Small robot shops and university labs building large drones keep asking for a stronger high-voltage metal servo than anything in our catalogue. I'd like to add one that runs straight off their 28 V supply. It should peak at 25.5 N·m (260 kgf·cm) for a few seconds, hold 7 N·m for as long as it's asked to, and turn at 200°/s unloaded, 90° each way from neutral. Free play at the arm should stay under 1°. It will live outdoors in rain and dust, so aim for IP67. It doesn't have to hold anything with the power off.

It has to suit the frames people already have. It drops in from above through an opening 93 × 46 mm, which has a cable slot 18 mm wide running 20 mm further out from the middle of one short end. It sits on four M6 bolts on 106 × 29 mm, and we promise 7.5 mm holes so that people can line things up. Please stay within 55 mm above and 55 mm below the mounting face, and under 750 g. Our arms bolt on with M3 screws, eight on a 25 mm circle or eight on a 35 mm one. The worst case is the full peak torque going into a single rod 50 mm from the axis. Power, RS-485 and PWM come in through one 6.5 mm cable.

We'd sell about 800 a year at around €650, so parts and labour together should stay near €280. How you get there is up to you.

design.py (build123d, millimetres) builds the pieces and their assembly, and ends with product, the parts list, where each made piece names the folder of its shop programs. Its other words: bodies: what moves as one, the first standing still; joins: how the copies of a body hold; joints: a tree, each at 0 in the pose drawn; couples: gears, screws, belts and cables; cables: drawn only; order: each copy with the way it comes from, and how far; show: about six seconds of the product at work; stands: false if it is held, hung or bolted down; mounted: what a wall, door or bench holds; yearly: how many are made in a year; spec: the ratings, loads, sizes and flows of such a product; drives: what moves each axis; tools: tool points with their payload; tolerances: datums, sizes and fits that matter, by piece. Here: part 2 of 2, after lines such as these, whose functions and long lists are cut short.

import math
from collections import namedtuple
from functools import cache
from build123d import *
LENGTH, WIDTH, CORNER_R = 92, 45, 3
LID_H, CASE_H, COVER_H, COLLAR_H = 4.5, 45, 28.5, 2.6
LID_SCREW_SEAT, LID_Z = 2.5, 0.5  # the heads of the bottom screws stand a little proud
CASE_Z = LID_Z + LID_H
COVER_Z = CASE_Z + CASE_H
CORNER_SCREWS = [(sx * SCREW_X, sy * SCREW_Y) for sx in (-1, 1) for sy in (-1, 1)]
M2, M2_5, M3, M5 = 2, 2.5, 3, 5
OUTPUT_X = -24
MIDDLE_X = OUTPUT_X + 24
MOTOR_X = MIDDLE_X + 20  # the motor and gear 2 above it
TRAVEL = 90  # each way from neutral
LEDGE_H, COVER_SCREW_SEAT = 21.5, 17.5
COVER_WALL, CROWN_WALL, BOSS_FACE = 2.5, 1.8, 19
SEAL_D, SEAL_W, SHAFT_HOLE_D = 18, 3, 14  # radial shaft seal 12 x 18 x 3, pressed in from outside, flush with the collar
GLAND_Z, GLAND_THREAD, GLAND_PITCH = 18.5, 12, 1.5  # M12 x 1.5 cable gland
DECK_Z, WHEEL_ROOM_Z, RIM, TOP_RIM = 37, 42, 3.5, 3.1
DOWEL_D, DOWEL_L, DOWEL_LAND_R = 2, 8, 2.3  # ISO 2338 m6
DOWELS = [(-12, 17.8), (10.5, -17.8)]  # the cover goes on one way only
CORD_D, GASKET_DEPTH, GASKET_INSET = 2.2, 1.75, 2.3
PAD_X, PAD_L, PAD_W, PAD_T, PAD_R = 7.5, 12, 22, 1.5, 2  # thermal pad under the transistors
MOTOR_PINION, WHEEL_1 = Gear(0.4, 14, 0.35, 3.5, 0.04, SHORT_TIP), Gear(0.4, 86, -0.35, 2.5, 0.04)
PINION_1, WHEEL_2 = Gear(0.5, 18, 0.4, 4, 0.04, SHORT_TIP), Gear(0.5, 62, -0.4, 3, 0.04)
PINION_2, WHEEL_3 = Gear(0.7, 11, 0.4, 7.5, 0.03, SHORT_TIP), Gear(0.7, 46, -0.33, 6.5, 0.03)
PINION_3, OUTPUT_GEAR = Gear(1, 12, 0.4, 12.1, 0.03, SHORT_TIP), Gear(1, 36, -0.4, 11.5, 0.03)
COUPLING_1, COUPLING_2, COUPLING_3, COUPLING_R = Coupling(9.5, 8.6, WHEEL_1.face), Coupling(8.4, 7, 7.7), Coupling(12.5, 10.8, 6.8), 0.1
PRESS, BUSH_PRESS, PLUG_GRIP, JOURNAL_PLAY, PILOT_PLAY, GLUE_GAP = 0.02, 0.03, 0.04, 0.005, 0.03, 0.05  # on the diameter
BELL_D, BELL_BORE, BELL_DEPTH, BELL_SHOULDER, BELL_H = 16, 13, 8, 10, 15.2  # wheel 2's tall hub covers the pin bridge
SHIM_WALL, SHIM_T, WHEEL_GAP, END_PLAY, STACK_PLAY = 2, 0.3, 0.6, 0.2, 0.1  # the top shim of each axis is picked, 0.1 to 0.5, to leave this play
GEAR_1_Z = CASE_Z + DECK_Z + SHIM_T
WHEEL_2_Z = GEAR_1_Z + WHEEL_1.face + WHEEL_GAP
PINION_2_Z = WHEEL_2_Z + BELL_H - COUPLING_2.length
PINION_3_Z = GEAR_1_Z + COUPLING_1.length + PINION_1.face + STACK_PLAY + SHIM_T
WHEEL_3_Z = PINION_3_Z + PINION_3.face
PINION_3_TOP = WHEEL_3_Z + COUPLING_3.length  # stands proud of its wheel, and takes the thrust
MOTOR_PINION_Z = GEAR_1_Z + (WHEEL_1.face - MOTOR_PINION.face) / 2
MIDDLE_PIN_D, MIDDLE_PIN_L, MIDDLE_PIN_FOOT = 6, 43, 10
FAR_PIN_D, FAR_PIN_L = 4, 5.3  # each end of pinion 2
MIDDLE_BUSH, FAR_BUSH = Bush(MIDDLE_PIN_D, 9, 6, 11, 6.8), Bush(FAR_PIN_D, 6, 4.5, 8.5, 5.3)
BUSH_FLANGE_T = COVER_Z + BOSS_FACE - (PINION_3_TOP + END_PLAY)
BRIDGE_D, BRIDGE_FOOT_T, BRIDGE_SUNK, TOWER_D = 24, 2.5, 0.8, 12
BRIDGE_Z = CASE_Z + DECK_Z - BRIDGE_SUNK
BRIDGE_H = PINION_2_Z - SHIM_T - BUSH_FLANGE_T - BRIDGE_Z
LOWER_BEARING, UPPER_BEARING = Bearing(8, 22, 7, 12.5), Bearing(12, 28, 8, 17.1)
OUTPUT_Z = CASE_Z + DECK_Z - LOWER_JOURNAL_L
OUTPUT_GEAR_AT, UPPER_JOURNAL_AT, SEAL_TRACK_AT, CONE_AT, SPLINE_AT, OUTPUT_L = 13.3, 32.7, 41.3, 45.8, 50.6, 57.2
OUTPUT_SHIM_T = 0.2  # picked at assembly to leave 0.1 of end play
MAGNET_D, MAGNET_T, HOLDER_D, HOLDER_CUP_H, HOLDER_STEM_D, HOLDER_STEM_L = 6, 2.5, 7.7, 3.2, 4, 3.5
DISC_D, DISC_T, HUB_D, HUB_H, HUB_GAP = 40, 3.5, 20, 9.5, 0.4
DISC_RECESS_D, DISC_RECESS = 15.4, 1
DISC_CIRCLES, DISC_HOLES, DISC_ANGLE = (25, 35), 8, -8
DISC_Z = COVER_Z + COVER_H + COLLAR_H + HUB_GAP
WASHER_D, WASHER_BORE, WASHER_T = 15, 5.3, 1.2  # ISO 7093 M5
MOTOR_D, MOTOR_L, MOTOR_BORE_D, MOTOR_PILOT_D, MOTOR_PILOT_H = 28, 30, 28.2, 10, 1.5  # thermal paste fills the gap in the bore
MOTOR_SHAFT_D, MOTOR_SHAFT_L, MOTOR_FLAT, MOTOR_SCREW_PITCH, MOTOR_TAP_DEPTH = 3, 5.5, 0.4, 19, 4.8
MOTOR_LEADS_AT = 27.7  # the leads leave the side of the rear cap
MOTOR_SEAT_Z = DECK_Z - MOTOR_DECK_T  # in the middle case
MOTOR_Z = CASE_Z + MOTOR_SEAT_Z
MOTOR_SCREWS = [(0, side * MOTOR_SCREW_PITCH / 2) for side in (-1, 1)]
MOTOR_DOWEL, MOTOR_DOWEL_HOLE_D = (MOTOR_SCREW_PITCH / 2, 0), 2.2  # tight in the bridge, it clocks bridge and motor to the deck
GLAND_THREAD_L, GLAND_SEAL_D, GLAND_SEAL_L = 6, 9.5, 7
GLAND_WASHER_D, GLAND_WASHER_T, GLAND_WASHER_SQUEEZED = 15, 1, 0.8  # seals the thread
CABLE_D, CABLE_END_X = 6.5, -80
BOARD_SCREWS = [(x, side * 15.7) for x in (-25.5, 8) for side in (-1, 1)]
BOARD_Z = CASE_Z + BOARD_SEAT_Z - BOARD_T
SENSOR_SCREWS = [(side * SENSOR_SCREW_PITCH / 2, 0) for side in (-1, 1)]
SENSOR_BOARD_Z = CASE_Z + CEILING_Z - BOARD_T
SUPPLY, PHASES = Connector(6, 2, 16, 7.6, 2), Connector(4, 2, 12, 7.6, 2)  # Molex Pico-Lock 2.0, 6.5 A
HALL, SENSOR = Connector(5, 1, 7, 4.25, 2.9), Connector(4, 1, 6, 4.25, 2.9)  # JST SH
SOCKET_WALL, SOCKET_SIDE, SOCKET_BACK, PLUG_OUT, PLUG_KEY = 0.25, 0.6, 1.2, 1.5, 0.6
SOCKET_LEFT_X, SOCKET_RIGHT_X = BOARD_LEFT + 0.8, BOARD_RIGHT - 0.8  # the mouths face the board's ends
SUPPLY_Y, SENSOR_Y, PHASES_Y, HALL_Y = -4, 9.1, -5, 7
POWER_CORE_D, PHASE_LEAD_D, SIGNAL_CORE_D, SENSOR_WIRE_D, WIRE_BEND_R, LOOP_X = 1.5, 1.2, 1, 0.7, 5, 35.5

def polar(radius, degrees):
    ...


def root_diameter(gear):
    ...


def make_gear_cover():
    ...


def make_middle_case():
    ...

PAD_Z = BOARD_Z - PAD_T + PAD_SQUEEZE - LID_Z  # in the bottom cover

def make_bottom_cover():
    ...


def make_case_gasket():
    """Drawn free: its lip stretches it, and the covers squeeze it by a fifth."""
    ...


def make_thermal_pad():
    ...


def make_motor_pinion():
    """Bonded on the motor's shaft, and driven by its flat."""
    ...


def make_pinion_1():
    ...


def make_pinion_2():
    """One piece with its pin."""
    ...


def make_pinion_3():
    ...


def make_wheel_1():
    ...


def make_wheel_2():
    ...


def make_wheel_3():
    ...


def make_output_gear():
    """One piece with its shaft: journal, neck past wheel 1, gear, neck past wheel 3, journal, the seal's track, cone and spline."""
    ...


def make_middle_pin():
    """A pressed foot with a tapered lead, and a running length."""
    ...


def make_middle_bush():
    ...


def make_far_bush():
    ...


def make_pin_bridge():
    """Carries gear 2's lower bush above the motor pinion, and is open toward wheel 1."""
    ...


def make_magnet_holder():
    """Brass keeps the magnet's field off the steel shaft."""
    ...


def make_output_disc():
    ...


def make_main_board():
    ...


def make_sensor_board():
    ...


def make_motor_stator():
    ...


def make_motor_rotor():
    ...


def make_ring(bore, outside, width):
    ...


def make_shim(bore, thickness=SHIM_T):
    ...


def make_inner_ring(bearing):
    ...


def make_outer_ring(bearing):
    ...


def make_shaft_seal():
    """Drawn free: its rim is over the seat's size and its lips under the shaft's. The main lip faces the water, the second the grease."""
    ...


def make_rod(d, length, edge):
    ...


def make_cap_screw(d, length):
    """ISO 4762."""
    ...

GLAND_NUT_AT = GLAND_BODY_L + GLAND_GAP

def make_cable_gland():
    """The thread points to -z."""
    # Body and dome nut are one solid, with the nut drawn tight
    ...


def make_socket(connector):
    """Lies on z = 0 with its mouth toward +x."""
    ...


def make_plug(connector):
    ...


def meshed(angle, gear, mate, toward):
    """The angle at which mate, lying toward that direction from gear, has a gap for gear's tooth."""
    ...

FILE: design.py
GEAR_3_ANGLE = meshed(DISC_ANGLE, OUTPUT_GEAR, PINION_3, 0)
GEAR_2_ANGLE = meshed(GEAR_3_ANGLE, WHEEL_3, PINION_2, 0)
GEAR_1_ANGLE = meshed(GEAR_2_ANGLE, WHEEL_2, PINION_1, 180)
ROTOR_ANGLE = meshed(GEAR_1_ANGLE, WHEEL_1, MOTOR_PINION, 0)
DISC_TOP = DISC_Z + HUB_H + DISC_T
DECK_TOP = CASE_Z + DECK_Z
BOSS_Z = COVER_Z + BOSS_FACE
GLAND_AXIS_Z = CASE_Z + GLAND_Z


def at(x, z, angle=0):
    return Location((x, 0, z), (0, 0, angle))


def hanging(x, y, z, angle=0):
    return Location((x, y, z), (0, 0, angle)) * Rotation(180, 0, 0)


GLAND_X = -LENGTH / 2 - GLAND_WASHER_SQUEEZED
GLAND_PLACE = Location((GLAND_X, 0, GLAND_AXIS_Z), (0, -90, 0))
SUPPLY_PLACE, SENSOR_PLACE = hanging(SOCKET_LEFT_X, SUPPLY_Y, BOARD_Z, 180), hanging(SOCKET_LEFT_X, SENSOR_Y, BOARD_Z, 180)
PHASES_PLACE, HALL_PLACE = hanging(SOCKET_RIGHT_X, PHASES_Y, BOARD_Z), hanging(SOCKET_RIGHT_X, HALL_Y, BOARD_Z)
ENCODER_PLACE = Location((OUTPUT_X - SENSOR.height / 2, 0, SENSOR_BOARD_Z - SENSOR.depth), (0, 90, 0))

if __name__ == "__main__":
    gasket, dowel, board_screw = make_case_gasket(), make_rod(DOWEL_D, DOWEL_L, 0.2), make_cap_screw(M2, 6)
    cover_screw, lid_screw, motor_screw = make_cap_screw(M3, 22), make_cap_screw(M3, 8), make_cap_screw(M2_5, 8)
    middle_shim, far_bush, sensor_socket, sensor_plug = make_shim(MIDDLE_PIN_D), make_far_bush(), make_socket(SENSOR), make_plug(SENSOR)
    assembly = Compound(children=[
        at(0, CASE_Z) * make_middle_case(),  # Middle case-1
        at(0, COVER_Z) * make_gear_cover(),  # Gear cover-1
        at(0, LID_Z) * make_bottom_cover(),  # Bottom cover-1
        at(0, COVER_Z - GASKET_DEPTH + CORD_D / 2) * gasket,  # Case gasket-1
        at(0, CASE_Z + GASKET_DEPTH - CORD_D / 2) * gasket,  # Case gasket-2
        *[Location((x, y, COVER_Z + COVER_SCREW_SEAT)) * cover_screw for x, y in CORNER_SCREWS],  # Cover screw, thread lock
        *[hanging(x, y, LID_Z + LID_SCREW_SEAT) * lid_screw for x, y in CORNER_SCREWS],  # Bottom screw, thread lock
        *[Location((x, y, COVER_Z - DOWEL_L / 2)) * dowel for x, y in DOWELS],  # Dowel
        at(MOTOR_X + MOTOR_DOWEL[0], BRIDGE_Z + BRIDGE_FOOT_T - DOWEL_L) * dowel,  # Dowel-3
        at(OUTPUT_X, OUTPUT_Z, DISC_ANGLE) * make_output_gear(),  # Output gear-1
        at(OUTPUT_X, DISC_Z, DISC_ANGLE) * make_output_disc(),  # Output disc-1
        at(OUTPUT_X, DISC_TOP - DISC_RECESS) * make_ring(WASHER_BORE, WASHER_D, WASHER_T),  # Centre washer-1
        at(OUTPUT_X, DISC_TOP - DISC_RECESS + WASHER_T) * make_cap_screw(M5, 8),  # Centre screw, thread lock-1
        at(OUTPUT_X, OUTPUT_Z - HOLDER_CUP_H) * make_magnet_holder(),  # Magnet holder-1
        at(OUTPUT_X, OUTPUT_Z - HOLDER_CUP_H) * make_rod(MAGNET_D, MAGNET_T, 0.15),  # Encoder magnet-1
        at(OUTPUT_X, DECK_TOP - LOWER_BEARING.width) * make_outer_ring(LOWER_BEARING),  # Lower bearing outer ring-1
        at(OUTPUT_X, DECK_TOP - LOWER_BEARING.width) * make_inner_ring(LOWER_BEARING),  # Lower bearing inner ring-1
        at(OUTPUT_X, BOSS_Z) * make_outer_ring(UPPER_BEARING),  # Upper bearing outer ring-1
        at(OUTPUT_X, BOSS_Z) * make_inner_ring(UPPER_BEARING),  # Upper bearing inner ring-1
        at(OUTPUT_X, OUTPUT_Z + UPPER_JOURNAL_AT) * make_shim(UPPER_BEARING.bore, OUTPUT_SHIM_T),  # Output shim-1
        at(OUTPUT_X, COVER_Z + COVER_H + COLLAR_H - SEAL_W) * make_shaft_seal(),  # Shaft seal-1
        at(MIDDLE_X, DECK_TOP - MIDDLE_PIN_FOOT) * make_middle_pin(),  # Middle pin-1
        at(MIDDLE_X, BOSS_Z - BUSH_FLANGE_T) * make_middle_bush(),  # Middle bush-1
        *[at(MIDDLE_X, z - SHIM_T) * middle_shim for z in (GEAR_1_Z, PINION_3_Z)],  # Middle shim
        at(MIDDLE_X, GEAR_1_Z, GEAR_1_ANGLE) * make_wheel_1(),  # Wheel 1-1
        at(MIDDLE_X, GEAR_1_Z, GEAR_1_ANGLE) * make_pinion_1(),  # Pinion 1-1
        at(MIDDLE_X, WHEEL_3_Z, GEAR_3_ANGLE) * make_wheel_3(),  # Wheel 3-1
        hanging(MIDDLE_X, 0, PINION_3_TOP, GEAR_3_ANGLE) * make_pinion_3(),  # Pinion 3-1
        at(MOTOR_X, BRIDGE_Z) * make_pin_bridge(),  # Pin bridge-1
        at(MOTOR_X, BOSS_Z - BUSH_FLANGE_T) * far_bush,  # Far bush-1
        hanging(MOTOR_X, 0, PINION_2_Z - SHIM_T) * far_bush,  # Far bush-2
        at(MOTOR_X, PINION_2_Z - SHIM_T) * make_shim(FAR_PIN_D),  # Far shim-1
        at(MOTOR_X, WHEEL_2_Z, GEAR_2_ANGLE) * make_wheel_2(),  # Wheel 2-1
        at(MOTOR_X, PINION_2_Z, GEAR_2_ANGLE) * make_pinion_2(),  # Pinion 2-1
        at(MOTOR_X, MOTOR_Z) * make_motor_stator(),  # Motor stator-1
        at(MOTOR_X, MOTOR_Z, ROTOR_ANGLE) * make_motor_rotor(),  # Motor rotor-1
        at(MOTOR_X, MOTOR_PINION_Z, ROTOR_ANGLE) * make_motor_pinion(),  # Motor pinion-1
        *[Location((MOTOR_X + x, y, BRIDGE_Z + BRIDGE_FOOT_T)) * motor_screw for x, y in MOTOR_SCREWS],  # Motor screw, thread lock
        GLAND_PLACE * make_cable_gland(),  # Cable gland-1
        GLAND_PLACE * at(0, GLAND_NUT_AT) * make_ring(CABLE_D, GLAND_SEAL_D, GLAND_SEAL_L),  # Gland seal-1
        GLAND_PLACE * at(0, -(GLAND_WASHER_T + GLAND_WASHER_SQUEEZED) / 2) * make_ring(GLAND_THREAD, GLAND_WASHER_D, GLAND_WASHER_T),  # Gland washer-1
        at(0, BOARD_Z) * make_main_board(),  # Main board-1
        at(OUTPUT_X, SENSOR_BOARD_Z) * make_sensor_board(),  # Encoder board-1
        *[hanging(x, y, BOARD_Z) * board_screw for x, y in BOARD_SCREWS],  # Board screw, thread lock
        *[hanging(OUTPUT_X + x, y, SENSOR_BOARD_Z) * board_screw for x, y in SENSOR_SCREWS],  # Board screw, thread lock
        at(PAD_X, LID_Z + PAD_Z) * make_thermal_pad(),  # Thermal pad-1
        SUPPLY_PLACE * make_socket(SUPPLY),  # Supply socket-1
        SUPPLY_PLACE * make_plug(SUPPLY),  # Supply plug-1
        PHASES_PLACE * make_socket(PHASES),  # Phase socket-1
        PHASES_PLACE * make_plug(PHASES),  # Phase plug-1
        HALL_PLACE * make_socket(HALL),  # Hall socket-1
        HALL_PLACE * make_plug(HALL),  # Hall plug-1
        SENSOR_PLACE * sensor_socket,  # Signal socket-1
        ENCODER_PLACE * sensor_socket,  # Upright socket-1
        *[place * sensor_plug for place in (SENSOR_PLACE, ENCODER_PLACE)],  # Signal plug
    ])


# ================================================================ wiring

def wire(d, colour, *points):
    return {"d": d, "finish": f"{colour} plastic", "through": [["case", list(point), list(way)] for point, way in points]}


def ways(connector, centre):
    """The y of each contact."""
    return [centre + (k - (connector.ways - 1) / 2) * connector.pitch for k in range(connector.ways)]


def supply_cores():
    """From the end of the sheath, down past the main board and into the supply plug."""
    start, end, z = GLAND_X + GLAND_THREAD_L, SOCKET_LEFT_X - PLUG_OUT, BOARD_Z - SUPPLY.height / 2
    cores = (POWER_CORE_D, "red", -2.3), (POWER_CORE_D, "black", -0.75), (SIGNAL_CORE_D, "yellow", 0.55), (SIGNAL_CORE_D, "green", 1.6), (SIGNAL_CORE_D, "white", 2.65)
    return [wire(d, colour, ((start, y0, GLAND_AXIS_Z), (1, 0, 0)), ((end - WIRE_BEND_R, (3 * y0 + y) / 4, GLAND_AXIS_Z - WIRE_BEND_R - 0.5), (0, (y - y0) / 16, -1)),
                 ((end - WIRE_BEND_R, y, z + WIRE_BEND_R), (0, 0, -1)), ((end, y, z), (1, 0, 0)))
            for (d, colour, y0), y in zip(cores, ways(SUPPLY, SUPPLY_Y))]


def motor_leads(connector, centre, d, colours):
    """From the motor's rear cap into a plug, in a loop that rolls as the plug is drawn."""
    end, high, low = SOCKET_RIGHT_X + PLUG_OUT, MOTOR_Z - MOTOR_LEADS_AT, BOARD_Z - connector.height / 2
    return [wire(d, colour, ((MOTOR_X + math.sqrt((MOTOR_D / 2) ** 2 - y ** 2), y, high), (1, 0, 0)), ((LOOP_X, y, high), (1, 0, 0)),
                 ((LOOP_X + (high - low) / 2, y, (high + low) / 2), (0, 0, -1)), ((LOOP_X, y, low), (-1, 0, 0)), ((end, y, low), (-1, 0, 0)))
            for colour, y in zip(colours, ways(connector, centre))]


def encoder_leads():
    start, end, z = SENSOR_BOARD_Z - SENSOR.depth - PLUG_OUT, SOCKET_LEFT_X - PLUG_OUT, BOARD_Z - SENSOR.height / 2
    return [wire(SENSOR_WIRE_D, colour, ((OUTPUT_X, y0, start), (0, 0, -1)), ((end - WIRE_BEND_R, y, z + WIRE_BEND_R), (0, 0, -1)), ((end, y, z), (1, 0, 0)))
            for colour, y0, y in zip(("red", "black", "blue", "white"), ways(SENSOR, 0), ways(SENSOR, SENSOR_Y))]


def copies(name, count):
    return [f"{name}-{k + 1}" for k in range(count)]


def made(folder, material, finish):
    return {"folder": folder, "material": material, "finish": finish}


def bought(name, finish, material, grams, **more):
    return {"bought": name, "finish": finish, "material": material, "grams": grams, **more}


def tapped(d, pitch, spots, z0, z1):
    return [{"male": False, "d": d, "pitch": pitch, "from": [x, y, z0], "to": [x, y, z1]} for x, y in spots]


def hinge(name, x, z, **more):
    return {"name": name, "type": "hinge", "on": "case", "moves": name, "at": [x, 0, z], "axis": [0, 0, 1], **more}


def mesh(follows, drive, pinion, wheel, *between):
    return {"follows": follows, "drive": drive, "ratio": -wheel.teeth / pinion.teeth, "between": list(between)}


def put(names, way, travel):
    return {"put": [names] if isinstance(names, str) else names, "from": way, "travel": travel}


def group(name, first, *steps):
    return {"group": name, "steps": [{"put": [first] if isinstance(first, str) else first}, *steps]}


def placed(spots, z, zone):
    return [{"at": [x, y, z], "position": zone} for x, y in spots]


def levelled(x, y, z, band):
    return {"at": [x, y, z], "place": band}


ABOVE, BELOW, LEFT, RIGHT = [0, 0, 1], [0, 0, -1], [-1, 0, 0], [1, 0, 0]
CASE_ALLOY, GEAR_STEEL, DARK = "aluminium 6061-T6", "case-hardening steel 16MnCr5", "#3f5d68 anodised aluminium"
MOTOR = "brushless motor 28 x 30, 28 V, 330 rpm/V, 0.155 N m peak at 5.5 A, with Hall sensors"
GLAND = "cable gland M12 x 1.5, nickel-plated brass, IP68, for 3 to 6.5 mm cable"

product = {
    "name": "High-voltage brushless servo, 28 V, 260 kgf cm",
    "yearly": 800,
    "pieces": {
        "Gear cover": made("gear_cover", CASE_ALLOY, DARK),
        "Middle case": made("middle_case", CASE_ALLOY, "#e8505f anodised aluminium"),
        "Bottom cover": made("bottom_cover", CASE_ALLOY, DARK),
        "Case gasket": made("case_gasket", "silicone", "#1fb5a8 rubber"),
        "Output disc": made("output_disc", "aluminium 7075-T6", "aluminium"),
        "Output gear": made("output_gear", GEAR_STEEL, "nickel"),
        "Wheel 1": made("wheel_1", GEAR_STEEL, "steel"),
        "Wheel 2": made("wheel_2", GEAR_STEEL, "steel"),
        "Wheel 3": made("wheel_3", GEAR_STEEL, "steel"),
        "Pinion 1": made("pinion_1", GEAR_STEEL, "steel"),
        "Pinion 2": made("pinion_2", GEAR_STEEL, "steel"),
        "Pinion 3": made("pinion_3", GEAR_STEEL, "steel"),
        "Motor pinion": made("motor_pinion", GEAR_STEEL, "steel"),
        "Middle pin": made("middle_pin", "bearing steel 100Cr6", "steel"),
        "Middle bush": made("middle_bush", "phosphor bronze", "bronze"),
        "Far bush": made("far_bush", "phosphor bronze", "bronze"),
        "Pin bridge": made("pin_bridge", "aluminium 7075-T6", "aluminium"),
        "Magnet holder": made("magnet_holder", "brass C360", "brass"),
        "Main board": made("main_board", "FR4", "green plastic"),
        "Encoder board": made("encoder_board", "FR4", "green plastic"),
        "Thermal pad": made("thermal_pad", "silicone", "#8fa6c4 rubber"),
        "Motor stator": bought(MOTOR, "stainless steel", "steel", 68, threads=tapped(M2_5, 0.45, MOTOR_SCREWS, 0, -MOTOR_TAP_DEPTH)),
        "Motor rotor": bought(MOTOR, "steel", "steel", 20),
        "Lower bearing outer ring": {"bought": "BEARING 608", "grams": 8},
        "Lower bearing inner ring": {"bought": "BEARING 608", "grams": 4},  # 12 g in all, by the catalogue
        "Upper bearing outer ring": {"bought": "BEARING 6001", "grams": 15},
        "Upper bearing inner ring": {"bought": "BEARING 6001", "grams": 7},  # 22 g in all
        "Shaft seal": bought("radial shaft seal 12 x 18 x 3, two lips, NBR", "black rubber", "rubber NBR", 0.6),
        "Output shim": bought("shim ring 12 x 16 x 0.2", "steel", "spring steel", 0.1),
        "Middle shim": bought("shim ring 6 x 10 x 0.3", "steel", "spring steel", 0.1),
        "Far shim": bought("shim ring 4 x 8 x 0.3", "steel", "spring steel", 0.1),
        "Encoder magnet": {"bought": "MAGNET 6x2.5"},  # magnetised across its diameter
        "Dowel": {"bought": "ISO2338 2x8"},
        "Cover screw, thread lock": {"bought": "ISO4762 M3x22", "finish": "stainless steel"},
        "Bottom screw, thread lock": {"bought": "ISO4762 M3x8", "finish": "stainless steel"},
        "Motor screw, thread lock": {"bought": "ISO4762 M2.5x8"},
        "Board screw, thread lock": {"bought": "ISO4762 M2x6"},
        "Centre screw, thread lock": {"bought": "ISO4762 M5x8", "finish": "stainless steel"},
        "Centre washer": bought("large washer ISO 7093, 5.3 x 15 x 1.2", "stainless steel", "stainless steel 304", 1.5),
        "Cable gland": bought(GLAND, "nickel", "brass", 14, threads=[{"male": True, "d": GLAND_THREAD, "pitch": GLAND_PITCH, "from": [0, 0, 0], "to": [0, 0, -GLAND_THREAD_L]}]),
        "Gland seal": bought(GLAND, "black rubber", "rubber NBR", 0.3),
        "Gland washer": bought("sealing washer 12 x 15 x 1, NBR", "black rubber", "rubber NBR", 0.1),
        "Supply socket": bought("Molex Pico-Lock 2.0 header, 6 ways, 6.5 A", "black plastic", "PA6", 0.4),
        "Supply plug": bought("Molex Pico-Lock 2.0 plug, 6 ways, 6.5 A", "white plastic", "PA6", 0.3),
        "Phase socket": bought("Molex Pico-Lock 2.0 header, 4 ways, 6.5 A", "black plastic", "PA6", 0.3),
        "Phase plug": bought("Molex Pico-Lock 2.0 plug, 4 ways, 6.5 A", "white plastic", "PA6", 0.2),
        "Hall socket": bought("JST SH header, side entry, 5 ways", "#e8e0c8 plastic", "PA6", 0.1),
        "Hall plug": bought("JST SH plug, 5 ways", "white plastic", "PA6", 0.1),
        "Signal socket": bought("JST SH header, side entry, 4 ways", "#e8e0c8 plastic", "PA6", 0.1),
        "Upright socket": bought("JST SH header, top entry, 4 ways", "#e8e0c8 plastic", "PA6", 0.1),
        "Signal plug": bought("JST SH plug, 4 ways", "white plastic", "PA6", 0.1),
    },
    # The inner rings and the output shim slide on their journals, and turn with the shaft by friction only
    "bodies": {
        "case": ["Middle case-1", "Gear cover-1", "Bottom cover-1"],
        "output": ["Output gear-1", "Output disc-1", "Centre washer-1", "Centre screw, thread lock-1", "Magnet holder-1", "Encoder magnet-1",
                   "Lower bearing inner ring-1", "Upper bearing inner ring-1", "Output shim-1"],
        "gear 3": ["Pinion 3-1", "Wheel 3-1"],
        "gear 2": ["Pinion 2-1", "Wheel 2-1"],
        "gear 1": ["Pinion 1-1", "Wheel 1-1"],
        "rotor": ["Motor rotor-1", "Motor pinion-1"],
    },
    "joins": [
        *[[f"Pinion {k}-1", f"Wheel {k}-1", "glue"] for k in (1, 2, 3)],
        ["Motor rotor-1", "Motor pinion-1", "glue"],
        *[[copy, "Middle case-1", "press"] for copy in ("Lower bearing outer ring-1", "Middle pin-1", *copies("Dowel", 2))],
        *[[copy, "Gear cover-1", "press"] for copy in ("Upper bearing outer ring-1", "Shaft seal-1", "Middle bush-1", "Far bush-1")],
        *[[copy, "Pin bridge-1", "press"] for copy in ("Far bush-2", "Dowel-3")],
        ["Magnet holder-1", "Output gear-1", "glue"],
        ["Encoder magnet-1", "Magnet holder-1", "glue"],
        *[[f"{name} socket-1", "Main board-1", "solder"] for name in ("Supply", "Phase", "Hall", "Signal")],
        ["Upright socket-1", "Encoder board-1", "solder"],
        # The supply and phase plugs also latch in their sockets; the JST plugs hold by friction alone
        *[[f"{name} plug-1", f"{name} socket-1", "press"] for name in ("Supply", "Phase", "Hall", "Signal")],
        ["Signal plug-2", "Upright socket-1", "press"],
    ],
    "joints": [
        hinge("output", OUTPUT_X, BOSS_Z, range=[-TRAVEL, TRAVEL]),  # the firmware's limits; there is no stop
        hinge("gear 3", MIDDLE_X, WHEEL_3_Z),
        hinge("gear 2", MOTOR_X, WHEEL_3_Z),
        hinge("gear 1", MIDDLE_X, GEAR_1_Z),
        hinge("rotor", MOTOR_X, MOTOR_Z),
    ],
    "couples": [
        mesh("gear 3", "output", PINION_3, OUTPUT_GEAR, "Pinion 3-1", "Output gear-1"),
        mesh("gear 2", "gear 3", PINION_2, WHEEL_3, "Pinion 2-1", "Wheel 3-1"),
        mesh("gear 1", "gear 2", PINION_1, WHEEL_2, "Pinion 1-1", "Wheel 2-1"),
        mesh("rotor", "gear 1", MOTOR_PINION, WHEEL_1, "Motor pinion-1", "Wheel 1-1"),
    ],
    "drives": [{"joint": "output", "by": ["Motor stator-1", "Motor rotor-1"], "rated": 7, "peak": 25.5, "speed": 200, "brake": False}],
    "tools": [{"on": "Output disc-1", "at": [OUTPUT_X + polar(DISC_CIRCLES[1] / 2, DISC_ANGLE)[0], polar(DISC_CIRCLES[1] / 2, DISC_ANGLE)[1], DISC_TOP], "payload_kg": 14}],
    # Rails: 28 V, 5.5 A peak, from the vehicle through the cable, the supply plug and a fuse to the three half bridges and the braking chopper;
    #   8 V, 0.1 A, from the step-down converter to the gate drivers; 3.3 V, 0.06 A, from the linear regulator to logic and sensors.
    # Motor: three phase leads to the phase plug, two shunts that read both ways, and the half bridges; five Hall leads to the Hall plug and the processor.
    # Encoder: four leads (3.3 V, ground, I2C) from the encoder board to the signal plug and the processor.
    # Command: an RS-485 pair, terminated in the vehicle's harness, and a PWM line in the cable. There is no brake, fan or stop button: the vehicle cuts the supply.
    # The cable runs on to the vehicle, and is drawn cut off
    "cables": [
        wire(CABLE_D, "#9db6dc", ((CABLE_END_X, 0, GLAND_AXIS_Z), RIGHT), ((GLAND_X + GLAND_THREAD_L, 0, GLAND_AXIS_Z), RIGHT)),
        *supply_cores(),
        *motor_leads(PHASES, PHASES_Y, PHASE_LEAD_D, ("yellow", "blue", "orange")),
        *motor_leads(HALL, HALL_Y, SENSOR_WIRE_D, ("red", "black", "yellow", "green", "blue")),
        *encoder_leads(),
    ],
    # Each wheel cures on its pinion in a fixture that centres it by its teeth. Teeth, pins and the seal's lips take MoS2 grease as they go in.
    # One arm holds the motor up on its pilot and dowel while its screws go in.
    # The seal goes on over a fitting sleeve, and the servo is then turned over. The cable passes through the gland before its contacts enter the supply plug.
    "order": [
        {"put": ["Middle case-1"]},
        put(["Lower bearing outer ring-1", "Lower bearing inner ring-1"], ABOVE, 20),
        put(["Middle pin-1", *copies("Dowel", 2)], ABOVE, 20),
        put("Middle shim-1", ABOVE, 35),
        group("first gear", "Wheel 1-1", put("Pinion 1-1", ABOVE, 10)),
        put("@first gear", ABOVE, 35),
        group("bridge", "Pin bridge-1", put("Far bush-2", ABOVE, 10), put("Dowel-3", BELOW, 10)),
        put("@bridge", ABOVE, 35),
        group("motor", ["Motor stator-1", "Motor rotor-1"], put("Motor pinion-1", ABOVE, 10)),
        put("@motor", BELOW, 50),
        put(copies("Motor screw, thread lock", 2), ABOVE, 40),
        put("Far shim-1", ABOVE, 30),
        group("shaft", "Output gear-1", put("Magnet holder-1", BELOW, 10), put("Encoder magnet-1", BELOW, 10)),
        put("@shaft", ABOVE, 45),
        group("second gear", "Wheel 2-1", put("Pinion 2-1", ABOVE, 20)),
        put("@second gear", ABOVE, 45),
        put("Middle shim-2", ABOVE, 30),
        group("third gear", "Wheel 3-1", put("Pinion 3-1", BELOW, 15)),
        put("@third gear", ABOVE, 45),
        put(["Output shim-1", "Case gasket-1"], ABOVE, 45),
        group("cover", "Gear cover-1", put(["Upper bearing outer ring-1", "Upper bearing inner ring-1"], BELOW, 30),
              put(["Middle bush-1", "Far bush-1"], BELOW, 30)),
        put("@cover", ABOVE, 45),
        put(copies("Cover screw, thread lock", 4), ABOVE, 45),
        put("Shaft seal-1", ABOVE, 20),
        group("encoder", "Encoder board-1", put("Upright socket-1", BELOW, 8)),
        put("@encoder", BELOW, 35),
        put(copies("Board screw, thread lock", 6)[4:], BELOW, 40),
        put("Signal plug-2", BELOW, 30),
        group("gland", ["Cable gland-1", "Gland seal-1"], put("Gland washer-1", RIGHT, 10)),
        put("@gland", LEFT, 25),
        group("controller", "Main board-1", put([f"{name} socket-1" for name in ("Supply", "Phase", "Hall", "Signal")], BELOW, 8)),
        put("@controller", BELOW, 15),
        put(copies("Board screw, thread lock", 4), BELOW, 15),
        *[{"put": plugs, "path": [[way * 7, 0, 0], [0, 0, -10]]} for plugs, way in ((["Supply plug-1", "Signal plug-1"], -1), (["Phase plug-1", "Hall plug-1"], 1))],
        put("Case gasket-2", BELOW, 10),
        group("lid", "Bottom cover-1", put("Thermal pad-1", ABOVE, 8)),
        put("@lid", BELOW, 15),
        put(copies("Bottom screw, thread lock", 4), BELOW, 15),
        put("Output disc-1", ABOVE, 15),
        put("Centre washer-1", ABOVE, 10),
        put("Centre screw, thread lock-1", ABOVE, 15),
    ],
    "show": [
        {"move": {"output": TRAVEL}, "seconds": 1},
        {"move": {"output": -TRAVEL}, "seconds": 2},
        {"move": {"output": 30}, "seconds": 1.2},
        {"move": {"output": -30}, "seconds": 0.8},
        {"move": {"output": 0}, "seconds": 0.8},
    ],
    # The seats that locate the gears' axes are cut in one clamping of each case piece, and each wheel is hobbed on its broached bore
    "tolerances": {
        "Middle case": {"general": "ISO 2768-mK", "datums": [[0, WIDTH / 2 - 2.7, CASE_H], *[[x, y, CASE_H - 2] for x, y in DOWELS]],
                        "features": [*placed(DOWELS, CASE_H - 2, 0.015), *placed([(OUTPUT_X, 0), (MIDDLE_X, 0)], DECK_Z - 3, 0.03),
                                     *placed([(MOTOR_X + MOTOR_PILOT_D / 2, 0)], MOTOR_SEAT_Z + 0.8, 0.03), *placed([(MOTOR_X + BRIDGE_D / 2, 0)], DECK_Z - 0.55, 0.03),
                                     levelled(MIDDLE_X, 4.5, DECK_Z, 0.03), levelled(MOTOR_X + 7, 0, DECK_Z - BRIDGE_SUNK, 0.03)]},
        "Gear cover": {"general": "ISO 2768-mK", "datums": [[0, WIDTH / 2 - 1, 0], *[[x, y, 2] for x, y in DOWELS]],
                       "features": [*placed(DOWELS, 2, 0.015), *placed([(OUTPUT_X, 0), (MIDDLE_X, 0), (MOTOR_X, 0)], BOSS_FACE + 3, 0.03), levelled(MIDDLE_X, 6, BOSS_FACE, 0.03)]},
        "Pin bridge": {"datums": [[7, 0, 0], [(BRIDGE_D - PILOT_PLAY) / 2, 0, 1]], "features": [*placed([(0, 0)], BRIDGE_H - 2, 0.03), levelled(4.5, 0, BRIDGE_H, 0.03)]},
        **{name: {"datums": [[bush.flange / 2 - 0.3, 0, BUSH_FLANGE_T]], "features": [levelled(bush.flange / 2 - 0.3, 0, 0, 0.03)]}
           for name, bush in (("Middle bush", MIDDLE_BUSH), ("Far bush", FAR_BUSH))},
        **{f"Pinion {k + 1}": {"datums": [[r, 0, 0]], "features": [levelled(r, 0, coupling.length + gear.face, 0.03)]}
           for k, (gear, coupling) in enumerate(((PINION_1, COUPLING_1), (PINION_2, COUPLING_2), (PINION_3, COUPLING_3))) for r in [root_diameter(gear) / 2 - 0.3]},
        **{f"Wheel {k + 1}": {"features": placed([(coupling.major / 2, 0)], top - 1.5, 0.04)}
           for k, (coupling, top) in enumerate(((COUPLING_1, WHEEL_1.face), (COUPLING_2, BELL_H), (COUPLING_3, WHEEL_3.face)))},
    },
    "stands": False,
    "mounted": ["Gear cover-1"],
    "spec": {"grams": 630, "volts": 28, "ip": 67, "loads": [{"joint": "output", "newton_metres": 25.5}]},  # the IP number is an aim
}
